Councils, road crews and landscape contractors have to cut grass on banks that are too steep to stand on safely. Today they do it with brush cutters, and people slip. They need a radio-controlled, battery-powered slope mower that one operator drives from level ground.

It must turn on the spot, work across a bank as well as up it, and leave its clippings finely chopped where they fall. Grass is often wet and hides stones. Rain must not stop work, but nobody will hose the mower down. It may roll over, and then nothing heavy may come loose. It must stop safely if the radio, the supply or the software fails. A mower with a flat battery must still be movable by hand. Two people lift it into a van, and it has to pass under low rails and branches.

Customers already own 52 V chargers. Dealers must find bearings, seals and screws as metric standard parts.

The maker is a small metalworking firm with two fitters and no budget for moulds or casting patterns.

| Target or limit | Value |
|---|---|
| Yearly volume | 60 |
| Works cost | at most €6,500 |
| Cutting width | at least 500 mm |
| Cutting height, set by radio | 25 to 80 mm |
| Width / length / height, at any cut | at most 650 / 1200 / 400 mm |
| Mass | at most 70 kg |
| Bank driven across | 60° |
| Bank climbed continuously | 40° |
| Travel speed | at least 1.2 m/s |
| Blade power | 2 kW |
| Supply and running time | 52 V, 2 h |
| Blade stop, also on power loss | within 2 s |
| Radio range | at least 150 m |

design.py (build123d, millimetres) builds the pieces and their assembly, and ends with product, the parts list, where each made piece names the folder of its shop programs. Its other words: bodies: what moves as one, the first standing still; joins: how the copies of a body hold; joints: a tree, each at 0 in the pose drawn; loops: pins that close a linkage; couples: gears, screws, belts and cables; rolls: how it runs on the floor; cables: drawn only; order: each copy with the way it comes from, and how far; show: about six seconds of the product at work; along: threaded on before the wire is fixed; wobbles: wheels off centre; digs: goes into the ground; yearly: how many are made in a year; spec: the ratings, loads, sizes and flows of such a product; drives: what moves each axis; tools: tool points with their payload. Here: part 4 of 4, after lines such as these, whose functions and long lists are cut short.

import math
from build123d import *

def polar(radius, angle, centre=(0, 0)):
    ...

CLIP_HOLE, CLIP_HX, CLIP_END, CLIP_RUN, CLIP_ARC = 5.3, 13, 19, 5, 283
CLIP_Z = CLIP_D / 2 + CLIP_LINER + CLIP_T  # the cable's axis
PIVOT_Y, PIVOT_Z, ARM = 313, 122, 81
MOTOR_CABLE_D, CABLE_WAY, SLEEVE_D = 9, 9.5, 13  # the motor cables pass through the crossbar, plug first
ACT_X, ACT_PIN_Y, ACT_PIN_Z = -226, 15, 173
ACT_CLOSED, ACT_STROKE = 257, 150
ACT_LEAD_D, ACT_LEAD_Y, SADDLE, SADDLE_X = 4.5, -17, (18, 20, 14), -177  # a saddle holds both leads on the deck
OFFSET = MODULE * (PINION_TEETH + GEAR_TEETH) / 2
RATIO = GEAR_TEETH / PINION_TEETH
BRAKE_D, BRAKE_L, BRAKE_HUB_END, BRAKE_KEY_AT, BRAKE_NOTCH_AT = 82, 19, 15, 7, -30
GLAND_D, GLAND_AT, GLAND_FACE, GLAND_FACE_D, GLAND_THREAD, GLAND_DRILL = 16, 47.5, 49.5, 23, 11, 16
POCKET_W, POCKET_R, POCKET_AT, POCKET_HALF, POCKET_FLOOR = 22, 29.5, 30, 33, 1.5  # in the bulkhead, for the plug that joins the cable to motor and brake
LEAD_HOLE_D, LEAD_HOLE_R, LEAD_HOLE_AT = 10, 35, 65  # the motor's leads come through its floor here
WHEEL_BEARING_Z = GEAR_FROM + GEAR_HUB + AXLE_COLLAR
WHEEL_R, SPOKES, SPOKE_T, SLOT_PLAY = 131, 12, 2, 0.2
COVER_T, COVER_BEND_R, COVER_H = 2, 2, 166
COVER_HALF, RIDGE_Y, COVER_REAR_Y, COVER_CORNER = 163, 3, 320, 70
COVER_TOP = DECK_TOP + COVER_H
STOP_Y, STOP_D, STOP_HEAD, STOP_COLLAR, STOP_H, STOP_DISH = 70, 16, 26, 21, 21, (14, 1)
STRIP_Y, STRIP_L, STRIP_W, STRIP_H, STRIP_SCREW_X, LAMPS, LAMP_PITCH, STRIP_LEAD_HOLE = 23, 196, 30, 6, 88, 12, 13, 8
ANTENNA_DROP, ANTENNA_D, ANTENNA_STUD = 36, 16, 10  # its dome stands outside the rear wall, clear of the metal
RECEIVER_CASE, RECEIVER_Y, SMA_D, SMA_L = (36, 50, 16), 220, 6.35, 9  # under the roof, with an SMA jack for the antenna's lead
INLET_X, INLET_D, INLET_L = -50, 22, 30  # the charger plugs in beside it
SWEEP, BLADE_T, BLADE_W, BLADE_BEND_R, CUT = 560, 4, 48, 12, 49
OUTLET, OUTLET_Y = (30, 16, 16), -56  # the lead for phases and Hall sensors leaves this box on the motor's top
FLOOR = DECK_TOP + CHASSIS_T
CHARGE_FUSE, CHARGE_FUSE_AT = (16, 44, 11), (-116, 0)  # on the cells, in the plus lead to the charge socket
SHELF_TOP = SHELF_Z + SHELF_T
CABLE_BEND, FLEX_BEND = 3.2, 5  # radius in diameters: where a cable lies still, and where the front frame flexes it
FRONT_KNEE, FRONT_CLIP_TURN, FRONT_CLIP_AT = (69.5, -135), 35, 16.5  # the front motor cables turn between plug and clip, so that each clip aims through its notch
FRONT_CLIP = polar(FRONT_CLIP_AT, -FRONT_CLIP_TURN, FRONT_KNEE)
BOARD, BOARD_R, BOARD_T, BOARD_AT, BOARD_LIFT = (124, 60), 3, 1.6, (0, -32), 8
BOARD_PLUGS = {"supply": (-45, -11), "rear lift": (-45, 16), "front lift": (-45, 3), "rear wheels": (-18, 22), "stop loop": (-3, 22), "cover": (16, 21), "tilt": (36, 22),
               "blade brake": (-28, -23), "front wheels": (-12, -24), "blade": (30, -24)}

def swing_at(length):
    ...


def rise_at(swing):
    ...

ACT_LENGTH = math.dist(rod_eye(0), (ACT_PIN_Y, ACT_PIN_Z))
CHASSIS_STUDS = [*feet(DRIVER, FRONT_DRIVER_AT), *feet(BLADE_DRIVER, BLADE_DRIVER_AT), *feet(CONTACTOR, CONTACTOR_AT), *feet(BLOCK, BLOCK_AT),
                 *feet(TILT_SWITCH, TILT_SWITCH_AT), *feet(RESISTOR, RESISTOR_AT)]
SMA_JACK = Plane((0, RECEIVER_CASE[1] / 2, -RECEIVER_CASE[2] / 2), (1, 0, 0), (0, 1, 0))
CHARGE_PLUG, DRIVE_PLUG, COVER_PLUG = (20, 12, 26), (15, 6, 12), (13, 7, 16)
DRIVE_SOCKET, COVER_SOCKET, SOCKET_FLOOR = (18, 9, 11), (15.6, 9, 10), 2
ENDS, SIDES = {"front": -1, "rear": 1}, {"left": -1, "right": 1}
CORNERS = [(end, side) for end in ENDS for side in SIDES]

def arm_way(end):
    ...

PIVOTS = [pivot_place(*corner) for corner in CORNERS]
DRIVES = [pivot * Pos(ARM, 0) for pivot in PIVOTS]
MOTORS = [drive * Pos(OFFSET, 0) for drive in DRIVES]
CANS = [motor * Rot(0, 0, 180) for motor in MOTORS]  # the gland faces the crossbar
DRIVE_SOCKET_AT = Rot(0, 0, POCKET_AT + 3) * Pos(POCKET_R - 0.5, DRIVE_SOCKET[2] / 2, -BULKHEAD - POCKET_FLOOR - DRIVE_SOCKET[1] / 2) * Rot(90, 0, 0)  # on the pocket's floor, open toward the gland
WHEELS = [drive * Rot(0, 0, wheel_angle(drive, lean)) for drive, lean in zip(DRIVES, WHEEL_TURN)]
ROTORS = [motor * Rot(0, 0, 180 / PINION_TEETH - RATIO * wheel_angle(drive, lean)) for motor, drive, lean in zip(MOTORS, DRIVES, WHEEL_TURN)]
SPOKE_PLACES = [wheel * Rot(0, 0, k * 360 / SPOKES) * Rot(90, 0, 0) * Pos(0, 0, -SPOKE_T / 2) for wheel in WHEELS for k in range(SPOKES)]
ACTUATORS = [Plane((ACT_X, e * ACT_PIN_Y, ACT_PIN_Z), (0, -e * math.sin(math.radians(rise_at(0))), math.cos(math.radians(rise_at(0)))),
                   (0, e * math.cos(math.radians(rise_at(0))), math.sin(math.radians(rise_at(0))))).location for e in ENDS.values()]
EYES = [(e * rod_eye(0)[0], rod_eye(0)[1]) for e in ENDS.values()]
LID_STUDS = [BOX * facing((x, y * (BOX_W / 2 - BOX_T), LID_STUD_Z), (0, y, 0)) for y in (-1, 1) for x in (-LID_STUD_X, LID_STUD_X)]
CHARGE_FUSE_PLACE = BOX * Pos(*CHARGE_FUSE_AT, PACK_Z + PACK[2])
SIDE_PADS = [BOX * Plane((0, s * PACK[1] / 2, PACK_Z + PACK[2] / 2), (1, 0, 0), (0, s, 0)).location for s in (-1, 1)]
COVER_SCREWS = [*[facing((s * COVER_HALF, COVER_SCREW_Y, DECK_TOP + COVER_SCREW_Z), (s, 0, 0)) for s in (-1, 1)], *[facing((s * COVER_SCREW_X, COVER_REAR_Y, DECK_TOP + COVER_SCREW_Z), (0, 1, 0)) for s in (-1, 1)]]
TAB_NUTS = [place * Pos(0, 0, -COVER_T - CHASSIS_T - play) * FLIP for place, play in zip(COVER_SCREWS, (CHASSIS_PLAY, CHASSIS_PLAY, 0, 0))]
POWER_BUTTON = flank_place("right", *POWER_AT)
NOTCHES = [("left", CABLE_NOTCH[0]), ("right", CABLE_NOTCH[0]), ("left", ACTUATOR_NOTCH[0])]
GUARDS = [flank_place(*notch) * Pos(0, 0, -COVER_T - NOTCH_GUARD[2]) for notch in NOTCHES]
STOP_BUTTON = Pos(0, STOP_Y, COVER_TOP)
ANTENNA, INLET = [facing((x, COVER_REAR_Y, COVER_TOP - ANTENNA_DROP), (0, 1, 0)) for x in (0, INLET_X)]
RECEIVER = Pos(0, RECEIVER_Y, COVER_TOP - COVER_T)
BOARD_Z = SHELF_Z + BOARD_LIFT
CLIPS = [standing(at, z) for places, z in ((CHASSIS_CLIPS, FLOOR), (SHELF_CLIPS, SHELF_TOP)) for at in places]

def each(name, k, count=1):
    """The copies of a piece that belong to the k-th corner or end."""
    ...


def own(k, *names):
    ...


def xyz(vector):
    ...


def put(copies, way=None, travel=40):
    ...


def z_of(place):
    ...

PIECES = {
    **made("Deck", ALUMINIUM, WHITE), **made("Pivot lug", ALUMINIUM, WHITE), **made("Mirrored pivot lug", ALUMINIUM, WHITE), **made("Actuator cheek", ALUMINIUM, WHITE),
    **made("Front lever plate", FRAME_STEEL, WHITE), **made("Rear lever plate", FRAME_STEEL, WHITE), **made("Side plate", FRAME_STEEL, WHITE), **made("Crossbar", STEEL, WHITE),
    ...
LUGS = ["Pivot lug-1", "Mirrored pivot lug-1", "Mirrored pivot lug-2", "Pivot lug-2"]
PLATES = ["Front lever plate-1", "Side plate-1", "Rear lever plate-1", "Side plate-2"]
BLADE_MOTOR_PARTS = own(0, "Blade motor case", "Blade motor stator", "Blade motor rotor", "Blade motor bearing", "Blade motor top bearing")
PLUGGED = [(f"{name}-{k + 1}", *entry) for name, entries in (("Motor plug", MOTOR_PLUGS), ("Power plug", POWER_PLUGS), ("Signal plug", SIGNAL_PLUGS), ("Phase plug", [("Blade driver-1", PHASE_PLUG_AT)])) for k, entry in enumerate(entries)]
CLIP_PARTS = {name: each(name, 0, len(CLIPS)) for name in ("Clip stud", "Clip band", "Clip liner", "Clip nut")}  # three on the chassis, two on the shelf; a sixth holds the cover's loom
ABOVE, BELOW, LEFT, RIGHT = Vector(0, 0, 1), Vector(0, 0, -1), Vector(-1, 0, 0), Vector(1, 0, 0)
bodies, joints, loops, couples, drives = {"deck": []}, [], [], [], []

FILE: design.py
joins = [  # TIG on the deck and the cover, MIG on the frames and wheels
    *[[copy, "Deck-1", "weld"] for copy in LUGS + own(0, ("Actuator cheek", 2), "Deck doubler", "Deck liner")],
    *[[side, "Cover top-1", "weld"] for side in ("Left cover side-1", "Right cover side-1")],
    *[[copy, "Chassis-1", "press"] for copy in own(0, ("Tab nut", 4), ("Chassis stud", len(CHASSIS_STUDS)), ("Post stud", 4), ("Battery stud", 4), ("Clip stud", 3))],
    *[[copy, "Shelf-1", "press"] for copy in own(0, ("Shelf stud", 4), ("Board standoff", 4)) + CLIP_PARTS["Clip stud"][3:]],
    *[[copy, "Battery tray-1", "press"] for copy in each("Lid stud", 0, 4)],
    *[[copy, "Blade adapter-1", "press"] for copy in each("Shear pin", 0, 2)],
    *[[copy, "Battery tray-1", "glue"] for copy in own(0, "Floor pad", ("Side pad", 2))], *[[copy, "Battery lid-1", "glue"] for copy in own(0, ("Top pad", 2), ("End pad", 2))],
    *[[copy, "Chassis-1", "glue"] for copy in each("Floor guard", 0, 2)], ["Lead saddle-1", "Deck-1", "glue"], ["Warning label-1", "Deck-1", "glue"], ["Cover socket-1", "Control board-1", "solder"],
    *[[*own(k, "Terminal boot", "Terminal nut"), "press"] for k in range(2)],
    *[[f"Notch guard-{k + 1}", f"{side.capitalize()} cover side-1", "glue"] for k, (side, _) in enumerate(NOTCHES)],
    ["Management board-1", "Cell pack-1", "glue"], ["Charge fuse-1", "Cell pack-1", "glue"], ["Lamp lens-1", "Lamp strip-1", "glue"],
    ["Receiver-1", "Cover top-1", "glue"],  # elastic MS polymer over its whole back
    *[[f"{name} plug-1", f"{name} socket-1", "press"] for name in ("Battery", "Charge", "Cover")], *[[copy, unit, "press"] for copy, unit, _ in PLUGGED],  # the plugs push in and latch, and come out by hand
]
order = [
    put("Deck-1"), *[put(copy, (0, ENDS[end], 0)) for copy, (end, side) in zip(LUGS, CORNERS)], put(each("Actuator cheek", 0, 2), ABOVE), put("Deck doubler-1", BELOW, 90), put("Deck liner-1", BELOW, 90),
    *[put(each("Pivot bush", k), -z_of(PIVOTS[k]), 15) for k in range(4)],
    {"group": "chassis", "steps": [put("Chassis-1"), put(own(0, ("Chassis stud", len(CHASSIS_STUDS)), ("Post stud", 4), ("Battery stud", 4), ("Clip stud", 3)), BELOW, 15), *[put(each("Tab nut", k), z_of(TAB_NUTS[k]), 5) for k in range(4)],
                                   put(each("Floor guard", 0, 2), ABOVE, 10)]},
    put("@chassis", ABOVE), put(each("Chassis screw", 0, 4), BELOW, 20), put(each("Chassis nut", 0, 4), ABOVE, 15),
    put(BLADE_MOTOR_PARTS, ABOVE, 80), put(each("Blade motor washer", 0, 4), BELOW, 10), put(each("Blade motor screw", 0, 4), BELOW, 20),
    put("Blade brake key-1", RIGHT, 6), put(own(0, "Blade brake body", "Blade brake disc"), ABOVE), put(each("Blade brake screw", 0, 3), ABOVE, 30), put("Lead saddle-1", ABOVE, 10), put("Warning label-1", ABOVE, 10),
]

for k, (end, side) in enumerate(CORNERS):
    name, out = f"{end} {side}", z_of(DRIVES[k])
    bodies[f"{name} rotor"] = own(k, "Pinion shaft", "Rotor hub", "Magnet ring", "Brake disc", "Brake key", "Rotor key", "Motor bearing inner ring", "Tail bearing inner ring", "Pinion bearing inner ring")
    bodies[f"{name} wheel"] = own(k, "Wheel shaft", "Wheel gear", "Gear key", "Hub key", "Gear bearing inner ring", "Wheel bearing inner ring", "Wheel hub", "Star disc", ("Spoke", SPOKES), "Wheel ring", "Hub washer", "Hub screw")
    bodies.setdefault(f"{end} frame", []).extend([PLATES[k], *own(
        k, "Cable sleeve", "Wave washer", "Pivot shim", "Pivot sleeve", "Pivot screw", "Pivot washer", "Pivot nut", "Gear housing", "Gear cover", "Motor can", "Motor cap", "Cap seal", "Motor gland", "Stator stack", "Stator windings", "Hall board", "Brake body", "Shaft seal",
        *[f"{b} bearing outer ring" for b in ("Motor", "Tail", "Pinion", "Gear", "Wheel")], "Drive socket", "Drive plug", ("Release screw", 2), ("Dowel", 2), ("Can screw", 4), ("Gear cover screw", 6), ("Brake screw", 3), ("Frame screw", 4))])
    joints += [{"name": f"{name} wheel", "type": "hinge", "on": f"{end} frame", "moves": f"{name} wheel", "at": xyz((DRIVES[k] * Pos(0, 0, WHEEL_BEARING_Z)).position), "axis": [1, 0, 0]},
               {"name": f"{name} rotor", "type": "hinge", "on": f"{end} frame", "moves": f"{name} rotor", "at": xyz(MOTORS[k].position), "axis": [1, 0, 0]}]
    couples.append({"follows": f"{name} rotor", "drive": f"{name} wheel", "ratio": -RATIO, "between": own(k, "Pinion shaft", "Wheel gear")})
    drives.append({"joint": f"{name} wheel", "by": own(k, "Stator stack", "Magnet ring"), "rated": 20, "peak": 45, "speed": 660, "brake": True})  # 2.4 N m x 8.58; 1.5 m/s
    joins += [[*own(k, a, b), how] for a, b, how in (
        ("Stator stack", "Motor can", "glue"), ("Magnet ring", "Rotor hub", "glue"), ("Rotor hub", "Pinion shaft", "press"), ("Wheel gear", "Wheel shaft", "press"), ("Shaft seal", "Gear cover", "press"),
        ("Motor bearing inner ring", "Pinion shaft", "press"), ("Tail bearing inner ring", "Pinion shaft", "press"), ("Gear bearing inner ring", "Wheel shaft", "press"), ("Wheel bearing inner ring", "Wheel shaft", "press"),
        ("Pinion bearing inner ring", "Pinion shaft", "press"), ("Drive socket", "Motor can", "glue"), ("Drive plug", "Drive socket", "press"), ("Wheel hub", "Star disc", "weld"))]
    joins += [[copy, f"Gear housing-{k + 1}", "press"] for copy in each("Dowel", k, 2)]
    joins += [[copy, f"{piece}-{k + 1}", "weld"] for copy in each("Spoke", k, SPOKES) for piece in ("Wheel hub", "Star disc", "Wheel ring")]
    joins += [[f"Pivot bush-{k + 1}", LUGS[k], "press"], [PLATES[k], f"Crossbar-{k // 2 + 1}", "weld"], [f"Cable sleeve-{k + 1}", f"Crossbar-{k // 2 + 1}", "press"]]


def drive_steps(k):
    """One wheel drive, built on the bench: rotor, motor, cable, brake, output shaft, gear cover. The gear room is packed with grease, and both faces of the housing get flange sealant."""
    out, name = z_of(DRIVES[k]), " ".join(CORNERS[k])
    rings = lambda bearing: own(k, f"{bearing} bearing inner ring", f"{bearing} bearing outer ring")
    return [
        put(each("Motor can", k)), put(own(k, "Stator stack", "Stator windings", "Hall board"), out, 50), put(each("Wave washer", k), out, 60),
        {"group": f"{name} rotor", "steps": [put(each("Pinion shaft", k)), put(each("Rotor key", k), Plane(ROTORS[k]).x_dir, 8), put(each("Rotor hub", k), -out, 70), put(each("Magnet ring", k), -out, 70), put(rings("Motor"), out), put(rings("Tail"), -out), put(each("Brake key", k), Plane(ROTORS[k]).x_dir, 6)]},
        put(f"@{name} rotor", out, 80), put(each("Gear housing", k), out), put(each("Can screw", k, 4), out, 25),
        put(each("Motor gland", k), Plane(CANS[k]).x_dir, 15),
        {"group": f"{name} plug", "steps": [put(each("Drive socket", k)), put(each("Drive plug", k), z_of(CANS[k] * DRIVE_SOCKET_AT), 10)]}, put(f"@{name} plug", -out),
        put(own(k, "Brake body", "Brake disc"), -out), put(each("Brake screw", k, 3), -out, 30), put(each("Release screw", k, 2), -out, 15),
        {"group": f"{name} cap", "steps": [put(each("Motor cap", k)), put(each("Cap seal", k), out, 15)]}, put(f"@{name} cap", -out, 20),
        {"group": f"{name} output", "steps": [put(each("Wheel shaft", k)), put(each("Gear key", k), Plane(WHEELS[k]).x_dir, 10), put(each("Wheel gear", k), -out, 30), put(rings("Gear"), -out, 15), put(rings("Wheel"), out, 50)]},
        put(f"@{name} output", out, 40), put(rings("Pinion"), out, 15), put(each("Dowel", k, 2), out, 15),
        {"group": f"{name} gear cover", "steps": [put(each("Gear cover", k)), put(each("Shaft seal", k), -out)]}, put(f"@{name} gear cover", out, 65), put(each("Gear cover screw", k, 6), out, 30),
        put(each("Hub key", k), Plane(WHEELS[k]).x_dir, 10),
    ]


for n, (end, e) in enumerate(ENDS.items()):
    pair, swings = (2 * n, 2 * n + 1), [swing_at(ACT_CLOSED + ACT_STROKE), swing_at(ACT_CLOSED)]
    bodies[f"{end} frame"] += own(n, "Crossbar", "Rod pin", "Rod pin washer", "Rod pin nut") + each("Eye sleeve", n + 2)
    bodies[f"{end} actuator"], bodies[f"{end} rod"] = own(n, "Actuator case", "Actuator motor", ("Actuator gasket", 2)), each("Actuator rod", n)
    joints[:0] = [
        {"name": f"{end} swing", "type": "hinge", "on": "deck", "moves": f"{end} frame", "at": [0, e * PIVOT_Y, PIVOT_Z], "axis": [e, 0, 0], "range": [round(s, 1) for s in swings]},
        {"name": f"{end} actuator", "type": "hinge", "on": "deck", "moves": f"{end} actuator", "at": [ACT_X, e * ACT_PIN_Y, ACT_PIN_Z], "axis": [e, 0, 0], "range": [round(rise_at(s) - rise_at(0), 1) for s in swings]},
        {"name": f"{end} lift", "type": "slide", "on": f"{end} actuator", "moves": f"{end} rod", "at": xyz(ACTUATORS[n].position), "axis": xyz(z_of(ACTUATORS[n])),
         "range": [round(ACT_CLOSED - ACT_LENGTH, 1), round(ACT_CLOSED + ACT_STROKE - ACT_LENGTH, 1)]}]  # a cut of 20 to 93
    loops.append({"between": [f"{end} rod", f"{end} frame"], "at": xyz((ACT_X, *EYES[n])), "axis": [1, 0, 0]})
    drives.append({"joint": f"{end} lift", "by": own(n, "Actuator case", "Actuator rod"), "rated": 1000, "peak": 1000, "speed": 10, "brake": True})
    steps = [put(each("Crossbar", n)), put(PLATES[pair[0]], LEFT), put(PLATES[pair[1]], RIGHT)]
    for k in pair:
        steps += [{"group": f"drive {k + 1}", "steps": drive_steps(k)}, put(f"@drive {k + 1}", arm_way(end), 120), put(each("Frame screw", k, 4), -z_of(DRIVES[k]), 22)]
    steps.append(put(each("Cable sleeve", n, 2), -arm_way(end)))  # round the cables, once their plugs have passed the crossbar
    order += [{"group": f"{end} frame", "steps": steps}, put(f"@{end} frame", (0, e, 0), 80)]
    for k in pair:
        order += [put(each("Pivot shim", k), ABOVE), put(each("Pivot sleeve", k), z_of(PIVOTS[k]), 18), put(each("Pivot washer", k), z_of(PIVOTS[k]), 10), put(each("Pivot screw", k), z_of(PIVOTS[k])), put(each("Pivot nut", k), -z_of(PIVOTS[k]), 20)]
    order += [{"group": f"{end} lift", "steps": [put(bodies[f"{end} actuator"] + bodies[f"{end} rod"]), put(each("Eye sleeve", n) + each("Eye sleeve", n + 2), LEFT, 25), put(each("Eye shim", n), RIGHT, 15)]},
              put(f"@{end} lift", (0, e, 1), 60), put(each("Base pin", n), LEFT, 60), put(each("Base pin nut", n), RIGHT, 16),
              put(each("Rod pin", n), LEFT, 50), put(each("Rod pin washer", n), RIGHT, 15), put(each("Rod pin nut", n), RIGHT, 15)]

for k, corner in enumerate(CORNERS):
    out = z_of(DRIVES[k])
    spokes = [put(copy, Plane(place).x_dir, 45) for copy, place in zip(each("Spoke", k, SPOKES), SPOKE_PLACES[k * SPOKES:])]
    order += [{"group": f"wheel {k + 1}", "steps": [put(each("Star disc", k)), put(each("Wheel hub", k), out, 20), *spokes, put(each("Wheel ring", k), out, 20)]},
              put(f"@wheel {k + 1}", out, 60), put(each("Hub washer", k), out, 80), put(each("Hub screw", k), out, 80)]


def clip_steps(clips):
    return [*[put([CLIP_PARTS["Clip band"][k], CLIP_PARTS["Clip liner"][k]], ABOVE, 15) for k in clips], put([CLIP_PARTS["Clip nut"][k] for k in clips], ABOVE, 15)]


# The battery is charged in place, through the inlet. To change it: key out, four screws out; the cover rises 200 on the loops of its loom and charge lead,
# and both are unplugged; the rear motor cables and the resistor's lead bow aside; one plug and four nuts free the box, which lifts by its straps.
order += [
    put(own(0, "Wheel driver", "Blade driver", "Contactor", "Distribution block", "Tilt switch", "Brake resistor"), ABOVE), put(each("Unit nut", 0, len(CHASSIS_STUDS)), ABOVE, 15),
    put("Main fuse-1", ABOVE), put(each("Terminal nut", 0, 2), ABOVE, 15), put(each("Terminal boot", 0, 2), ABOVE, 15),
    *[put(copy, z_of(place), 11) for copy, unit, place in PLUGGED if unit != "Wheel driver-2"], *clip_steps(range(3)), put(each("Shelf post", 0, 4), ABOVE, 15),
    {"group": "shelf", "steps": [put("Shelf-1"), put(own(0, ("Shelf stud", 4), ("Board standoff", 4)) + CLIP_PARTS["Clip stud"][3:], BELOW, 15), put(["Wheel driver-2", "Converter-1"], ABOVE), put(each("Unit nut", 3, 4), ABOVE, 15),
                                 {"group": "board", "steps": [put("Control board-1"), put("Cover socket-1", ABOVE, 10)]}, put("@board", ABOVE), put(each("Board screw", 0, 4), ABOVE, 10)]},
    put("@shelf", ABOVE), put(each("Shelf screw", 0, 4), ABOVE, 15), *[put(copy, z_of(place), 11) for copy, unit, place in PLUGGED if unit == "Wheel driver-2"], *clip_steps((3, 4)),
    {"group": "battery", "steps": [
        put("Battery tray-1"), *[put(each("Lid stud", k), -z_of(LID_STUDS[k]), 12) for k in range(4)], put("Floor pad-1", ABOVE, 100), *[put(each("Side pad", k), -z_of(SIDE_PADS[k]), 10) for k in range(2)],
        put(["Cell pack-1", "Management board-1"], ABOVE, 100), put("Charge fuse-1", ABOVE, 20),
        {"group": "lid", "steps": [put("Battery lid-1"), put(own(0, "Battery socket", "Charge socket"), ABOVE, 15), put(own(0, "Battery socket nut", "Charge socket nut"), BELOW, 15),
                                   put(own(0, ("Top pad", 2), ("End pad", 2)), BELOW, 90)]}, put("@lid", ABOVE, 100),
        {"put": each("Carrying strap", 0, 2), "in_place": "threaded"},  # the webbing's eyelets go over the studs
        *[put(each("Lid nut", k), z_of(LID_STUDS[k]), 10) for k in range(4)]]},
    put("@battery", ABOVE, 130), put(each("Battery nut", 0, 4), ABOVE, 15), put(own(0, "Battery plug", "Charge plug"), (0, -1, 0), 15), put("Cover plug-1", ABOVE, 12),
    {"group": "cover", "steps": [
        put("Cover top-1"), put("Left cover side-1", LEFT), put("Right cover side-1", RIGHT), *[put(each("Notch guard", k), -z_of(place), 10) for k, place in enumerate(GUARDS)],
        *[step for k, (copy, place) in enumerate((("Stop button-1", STOP_BUTTON), ("Power button-1", POWER_BUTTON), ("Antenna-1", ANTENNA))) for step in (put(copy, z_of(place)), put(each("Panel nut", k), -z_of(place), 35))],
        put("Receiver-1", BELOW, 20), put("Charge inlet-1", z_of(INLET)), put("Charge inlet nut-1", -z_of(INLET), 35),
        put(["Lamp strip-1", "Lamp lens-1"], ABOVE), put(each("Strip screw", 0, 2), ABOVE, 20), put(own(len(CLIPS), "Clip band", "Clip liner"), BELOW, 15), put(each("Strip nut", 0, 2), BELOW, 10)]},
    put("@cover", ABOVE, 200), *[put(copy, z_of(place), 10) for copy, place in zip(own(0, ("Cover screw", 2), ("Tail screw", 2)), COVER_SCREWS)],
    put("Blade key-1", RIGHT, 10), {"group": "adapter", "steps": [put("Blade adapter-1"), put(each("Shear pin", 0, 2), BELOW, 15)]},
    put("@adapter", BELOW), put("Blade-1", BELOW), put("Blade washer-1", BELOW, 20), put("Blade bolt-1", BELOW),
]
bodies["blade"] = own(0, "Blade motor rotor", "Blade key", "Blade adapter", ("Shear pin", 2), "Blade", "Blade washer", "Blade bolt", "Blade brake disc", "Blade brake key")
joints.append({"name": "blade", "type": "hinge", "on": "deck", "moves": "blade", "at": [0, 0, FLOOR], "axis": [0, 0, -1]})
drives.append({"joint": "blade", "by": ["Blade motor stator-1", "Blade motor rotor-1"], "rated": 6.4, "peak": 8.1, "speed": 18000, "brake": True})


# ---------------------------------------------------------------- cables under the cover
def cable(d, finish, *corners, flexes=()):
    """Straight runs between corners, with bends of over three diameters, and wider ones at the corners that flexes numbers. A corner is a point on the deck, or (body, point)."""
    stops = [(c[0], Vector(c[1])) if isinstance(c[0], str) else ("deck", Vector(c)) for c in corners]
    ways = [(b - a).normalized() for (_, a), (_, b) in zip(stops, stops[1:])]
    through = [(*stops[0], ways[0])]
    for n, ((body, corner), before, after) in enumerate(zip(stops[1:], ways, ways[1:]), 1):
        lead = (FLEX_BEND if n in flexes else CABLE_BEND) * d * math.tan(math.radians(before.get_angle(after)) / 2)
        through += [(body, corner - before * lead, before), (body, corner + after * lead, after)]
    return {"d": d, "finish": finish, "through": [[body, xyz(point), xyz(way)] for body, point, way in [*through, (*stops[-1], ways[-1])]]}


def on(body, place, *points):
    return [(body, (place * Pos(point)).position) for point in points]


def plug(name, above=0, aside=0):
    return BOARD_AT[0] + BOARD_PLUGS[name][0] + aside, BOARD_AT[1] + BOARD_PLUGS[name][1], BOARD_Z + BOARD_T + above


# Rail 52 V (42 to 58.8), 150 A: cells, protection board, socket, plug, main fuse, contactor, distribution block, in 25 mm2.
#   Every drive at its peak at once is 4.6 kW at the shafts: with converter and brakes, 136 A from a flat pack.
#   Blade motor, 42 A and 53 A peak (67 A from a flat pack): blade driver 80 A, fed by 2 x 10 mm2 behind an 80 A fuse; 3 x 6 mm2 and five Hall cores to the motor.
#   Wheel motors, 10.5 A and 23 A peak each: front and rear wheel driver 2 x 30 A, fed by 2 x 4 mm2 silicone behind a 50 A fuse each.
#   One cable to each motor, plugged at both ends: 3 x 2.5 mm2 phases, five Hall cores, and two cores from the driver's 24 V output to the brake (0.75 A).
#   The drivers bear 100 V. What a full or switched-off pack can't take downhill, the blade driver's chopper burns in the brake resistor: 770 W at 60 V, by 2 x 1.5 mm2.
# Charging, 58.8 V 20 A at most: inlet, 2 x 2.5 mm2, charge plug and socket, a 30 A fuse in plus, the protection board's charge port.
# Stop loop 52 V, 1 A: fuse tap, board, then in the cover key switch, stop button, the receiver's stop relay and the inlet's contact, board, tilt switch, board, contactor coil, block.
#   The receiver is fed from behind the key, and hears through the antenna outside the cover. Open, the loop drops the contactor, and on the board two gates take the enable from all three drivers
#   and the current from all five brakes, whatever the processor does and though a running motor feeds the rail: the blade stands in under 2 s.
#   Every command line is pulled down. When the loop closes again, the board holds all drives off until the transmitter re-arms them.
# Rail 24 V, 8 A: converter, behind a 10 A fuse, to the control board; its two bridges drive the actuators (2.5 A, 3 A peak)
#   and read their Hall counters, by 2 x 0.75 mm2 and four signal cores each; a transistor lifts the blade's brake (0.75 A).
#   By these counters the board stops the deck at a cut of 80, and above 70 it caps each wheel at 35 N m.
# Rail 5 V, 0.6 A: the board's regulator, to the lamp strip. One four-core signal lead goes to each of the three drivers.
SHEATH, RED, GREY = "black rubber", "red rubber", "grey rubber"
LOOM_X, LOOM_END, LOOM_Z = STRIP_SCREW_X - CLIP_HX, 14, COVER_TOP - COVER_T - CLIP_Z
WALL_Z, RECEIVER_Z = COVER_TOP - ANTENNA_DROP, COVER_TOP - COVER_T - RECEIVER_CASE[2] / 2
cables = [
    cable(7, RED, (-116, 112, 204.5), (-116, 112, 214.5)),  # cells to socket
    cable(7, SHEATH, (-48, 112, 209), (-109, 112, 211.3)),  # protection board to socket
    cable(3, RED, *on("deck", CHARGE_FUSE_PLACE, (0, -42, 0), (0, -34, 6), (0, -CHARGE_FUSE[1] / 2, 6))),  # cells to charge fuse
    cable(3, RED, *on("deck", CHARGE_FUSE_PLACE, (0, CHARGE_FUSE[1] / 2, 6), (0, 44, 6)), (-116, 228, 214.5)),  # charge fuse to charge socket
    cable(3, SHEATH, (-48, 228, 210), (-109, 228, 213.3)),  # charge port to charge socket
    cable(8, SHEATH, (-112, 197, 230), (-112, 182, 230), (-112, 140, 262), (-112, 104, 262), (INLET_X, 104, 262), (INLET_X, 250, WALL_Z), *on("deck", INLET, (0, 0, -INLET_L))),  # with its loop
    cable(9, RED, (-119, 81, 233), (-112, 42, 233), (-112, 42, 203)),  # plug to fuse
    cable(9, SHEATH, (-104, 81, 233), (-101, 42, 233), (-101, -46, 233), (-101, -46, 185)),  # plug to block
    cable(9, RED, (-112, 18, 189), (-112, 18, 225), (-112, -46, 225), (-112, -46, 185)),  # contactor to block
    cable(6, RED, (-83, -63, 180), (-62, -63, 180), (-35, -76, 180), (112, -76, 180), (112, -38, 180)),  # block to blade driver
    cable(6, SHEATH, (-83, -70, 180), (-64, -70, 180), (-37, -83, 180), (120, -83, 180), (120, -38, 180)),
    cable(12, SHEATH, (OUTLET[0] / 2, OUTLET_Y, 180), (30, OUTLET_Y, 180), (98, 0, 180), (120, 0, 180)),  # motor to blade driver; the S lets the plug out
    cable(3.2, SHEATH, (128, 50, 160), (128, 69, 160), (156, 69, 160), (156, 130, 160), (156, 205, 225), (108, 280, 225), (108, 293, 143), (80, 293, 143)),  # chopper to brake resistor, over the lid's bends
    cable(7, SHEATH, (-106, -74, 148), (-106, -98, 144), (-60, -95, 139)),  # block to front driver
    cable(7, SHEATH, (-90, -46, 185), (-90, -46, 211), (-90, 14, 211), (-60, 14, 211)),  # block to rear driver
    cable(5, SHEATH, (-89, -74, 170), (-89, -91, 170), (-30, -91, 190), (88, -85, 190), (124, -62, 211), (124, -32, 211)),  # block to converter
    cable(5, SHEATH, (94, -20, 221), (94, -20, 240), plug("supply", 34), plug("supply")),  # 24 V to the board
    cable(2.5, RED, (-103, 42, 186), (-89, 42, 186), (-89, 28, 232), (-30, 16, 232), plug("stop loop", 25, 2.5), plug("stop loop", 0, 2.5)),  # fuse tap to board
    cable(2.5, RED, plug("stop loop", 0, -2.5), plug("stop loop", 29, -2.5), (-34, 12, 237), (-70, 30, 246), (-152, 35, 246), (-152, 35, 171), (-139, 35, 171)),  # board to coil
    cable(2.5, SHEATH, (-139, 25, 171), (-151, 25, 171), (-151, 4, 171), (-132, -46, 171), (-119, -46, 171)),  # coil to block
    cable(3, GREY, plug("tilt"), plug("tilt", 20), (66, -69, 226), (66, -69, 140), (81, -87, 140)),
    cable(3, RED, plug("blade brake"), plug("blade brake", 18), (-48, -69, 222), (-48, -69, 187), (-25, -25, 187)),
    cable(3, GREY, plug("front wheels"), plug("front wheels", 22), (-20, -82, 210), (-35, -101, 190), (-35, -90, 172), (-35, -90, 158)),
    cable(3, GREY, plug("rear wheels"), plug("rear wheels", 35), (35, 9, 242), (35, 9, 230)),
    cable(3, GREY, plug("blade"), plug("blade", 24), (56, -76, 216), (92, -69, 202), (92, -69, 177), (92, -36, 177)),
    cable(9, SHEATH, plug("cover", SOCKET_FLOOR + COVER_PLUG[2]), plug("cover", 51), (16, 200, 258), (LOOM_X, 200, 258), (LOOM_X, 110, 258), (LOOM_X, 50, LOOM_Z), (LOOM_X, LOOM_END, LOOM_Z)),  # the cover's loom, with its loop
    # Its branches stay with the cover: two cores to the key switch, three to the lamps, two to the stop button, five to the receiver, two to the inlet's contact
    cable(3, SHEATH, (LOOM_X + 3, LOOM_END, LOOM_Z), (LOOM_X + 4, 0, 280), (77, -100, 198), (77, -94, 161), *on("deck", POWER_BUTTON, (0, 0, -24))),
    cable(3, GREY, (LOOM_X - 3, LOOM_END, LOOM_Z), (LOOM_X - 6, 4, 282), (50, 8, 280), (0, STRIP_Y, 277), (0, STRIP_Y, COVER_TOP)),
    cable(3, SHEATH, (LOOM_X - 2, LOOM_END, LOOM_Z - 3), (LOOM_X - 3, 3, 276), (50, 3, 273), (35, 45, 268), (-24, 45, 270), (-24, STOP_Y, 249), (0, STOP_Y, 249), *on("deck", STOP_BUTTON, (0, 0, -30))),
    cable(3, GREY, (LOOM_X + 1, LOOM_END, LOOM_Z - 3), (LOOM_X + 1, 0, 271), (52, 0, 264), (48, 70, 282), (0, 165, RECEIVER_Z), (0, RECEIVER_Y - RECEIVER_CASE[1] / 2, RECEIVER_Z)),
    cable(3, SHEATH, (LOOM_X, LOOM_END, LOOM_Z + 1), (LOOM_X, -3, 279), (46, -5, 274), (40, 50, 283), (10, 110, 284), (INLET_X + 7, 215, 280), (INLET_X + 7, 265, WALL_Z), (INLET_X + 7, COVER_REAR_Y - INLET_L, WALL_Z)),
    cable(2.5, SHEATH, *on("deck", RECEIVER * SMA_JACK.location, (0, 0, SMA_L), (0, 0, SMA_L + 15)), *on("deck", ANTENNA, (0, 0, -ANTENNA_STUD - 15), (0, 0, -ANTENNA_STUD))),  # the antenna's coaxial lead
]
for k, (end, side) in enumerate(CORNERS):
    s, frame, socket = SIDES[side], f"{end} frame", CANS[k] * DRIVE_SOCKET_AT
    if end == "front":  # out of the flank, in a bow over the deck, and through the crossbar
        run = [*[(s * x, y, FLOOR + CLIP_Z) for x, y in ((60, FRONT_KNEE[1]), FRONT_KNEE, polar(36, -FRONT_CLIP_TURN, FRONT_CLIP))], (s * 121, -215, 131), (s * 130, -265, 132)]
    else:  # along the battery, and down through the chassis
        run = [(s * 60, 54, SHELF_TOP + CLIP_Z), (s * 90, 54, SHELF_TOP + CLIP_Z), (s * 147, 59, 214), (s * 146, 196, 200), (s * 145, 252, 108), (s * 138, 290, 113)]
    cables += [cable(MOTOR_CABLE_D, SHEATH, *run, *on(frame, CANS[k], (ARM + OFFSET, 0, -GLAND_AT), (41, 0, -GLAND_AT)), flexes=range(2, 6) if end == "front" else ()),
               cable(3, SHEATH, *on(frame, CANS[k], (41, 0, -GLAND_AT)), *on(frame, socket, (0, 0, 24), (0, 0, SOCKET_FLOOR + DRIVE_PLUG[2]))),  # its cores, side by side, to the plug
               cable(2, SHEATH, *on(frame, socket, (3, 0, 0), (3, 0, -4)), *on(frame, CANS[k], (*polar(36.5, LEAD_HOLE_AT), -49), (*polar(36.5, LEAD_HOLE_AT), -41.5))),  # to the windings
               cable(1.6, GREY, *on(frame, socket, (-2, 0, 0)), *on(frame, CANS[k], (*polar(32, LEAD_HOLE_AT - 4), -49), (*polar(33, LEAD_HOLE_AT + 1), -40), *[(*polar(38, LEAD_HOLE_AT + a), -40) for a in (35, 80, 130, 175)])),  # to the Hall board
               cable(1.6, RED, *on(frame, socket, (6, -3, 0)), *on(frame, CANS[k], *[(*polar(36, POCKET_AT - BRAKE_NOTCH_AT), z) for z in (-51, -62)]))]  # to the brake
for n, (end, e) in enumerate(ENDS.items()):
    y, z = ACT_LEAD_Y + e * ACT_LEAD_D / 2, FLOOR + CLIP_Z  # both leads lie in one saddle and one clip
    cables.append(cable(ACT_LEAD_D, SHEATH, *on(f"{end} actuator", ACTUATORS[n], (49, e * 13, 24), (63, e * 27, 24)), (-184, y, 222), (-201, y + e * 9, 178), (-201, y, z), (-77, y, z), (-77, y, 238), plug(f"{end} lift", 37), plug(f"{end} lift")))

product = {
    "name": "Remote-controlled slope mower",
    "yearly": 60,
    "pieces": PIECES,
    "bodies": bodies,
    "joins": joins,
    "joints": joints,
    "loops": loops,
    "couples": couples,
    "drives": drives,
    "tools": [{"on": "Blade-1", "at": [0, 0, CUT], "payload_kg": 0}],
    "rolls": {"along": [0, -1, 0], "wheels": [[f"{end} {side} wheel", *own(k, "Wheel ring", ("Spoke", SPOKES))] for k, (end, side) in enumerate(CORNERS)],
              "wobbles": True},  # the wheels are centred, but on a hard floor each tooth lifts its corner by 3
    # It is rated for banks of 60 degrees across, up to a cut of 80; there it tips at about 62, and at the lowest cut at about 67. Climbing more than 45 takes the motors' peak torque.
    "digs": each("Spoke", 0, 4 * SPOKES),  # the teeth stand 3 beyond the rings and bite into the bank
    "cables": cables,
    "order": order,
    "show": [
        {"move": {"front lift": -60, "rear lift": -60, "blade": 540}, "seconds": 1.2},
        {"move": {"front lift": 0, "rear lift": 0, "blade": 1440}, "seconds": 1.2},
        {"move": {"roll": 600, "blade": 3960}, "seconds": 2, "steady": True},
        {"move": {"roll": 0, "blade": 6480}, "seconds": 2, "steady": True},
    ],
    "spec": {"size": [640, 1050, 320], "grams": 57000, "volts": 52, "watts": 2000, "run_hours": 2,
             "loads": [{"joint": "front left wheel", "newton_metres": 45}, {"joint": "blade", "newton_metres": 8.1}]},
}
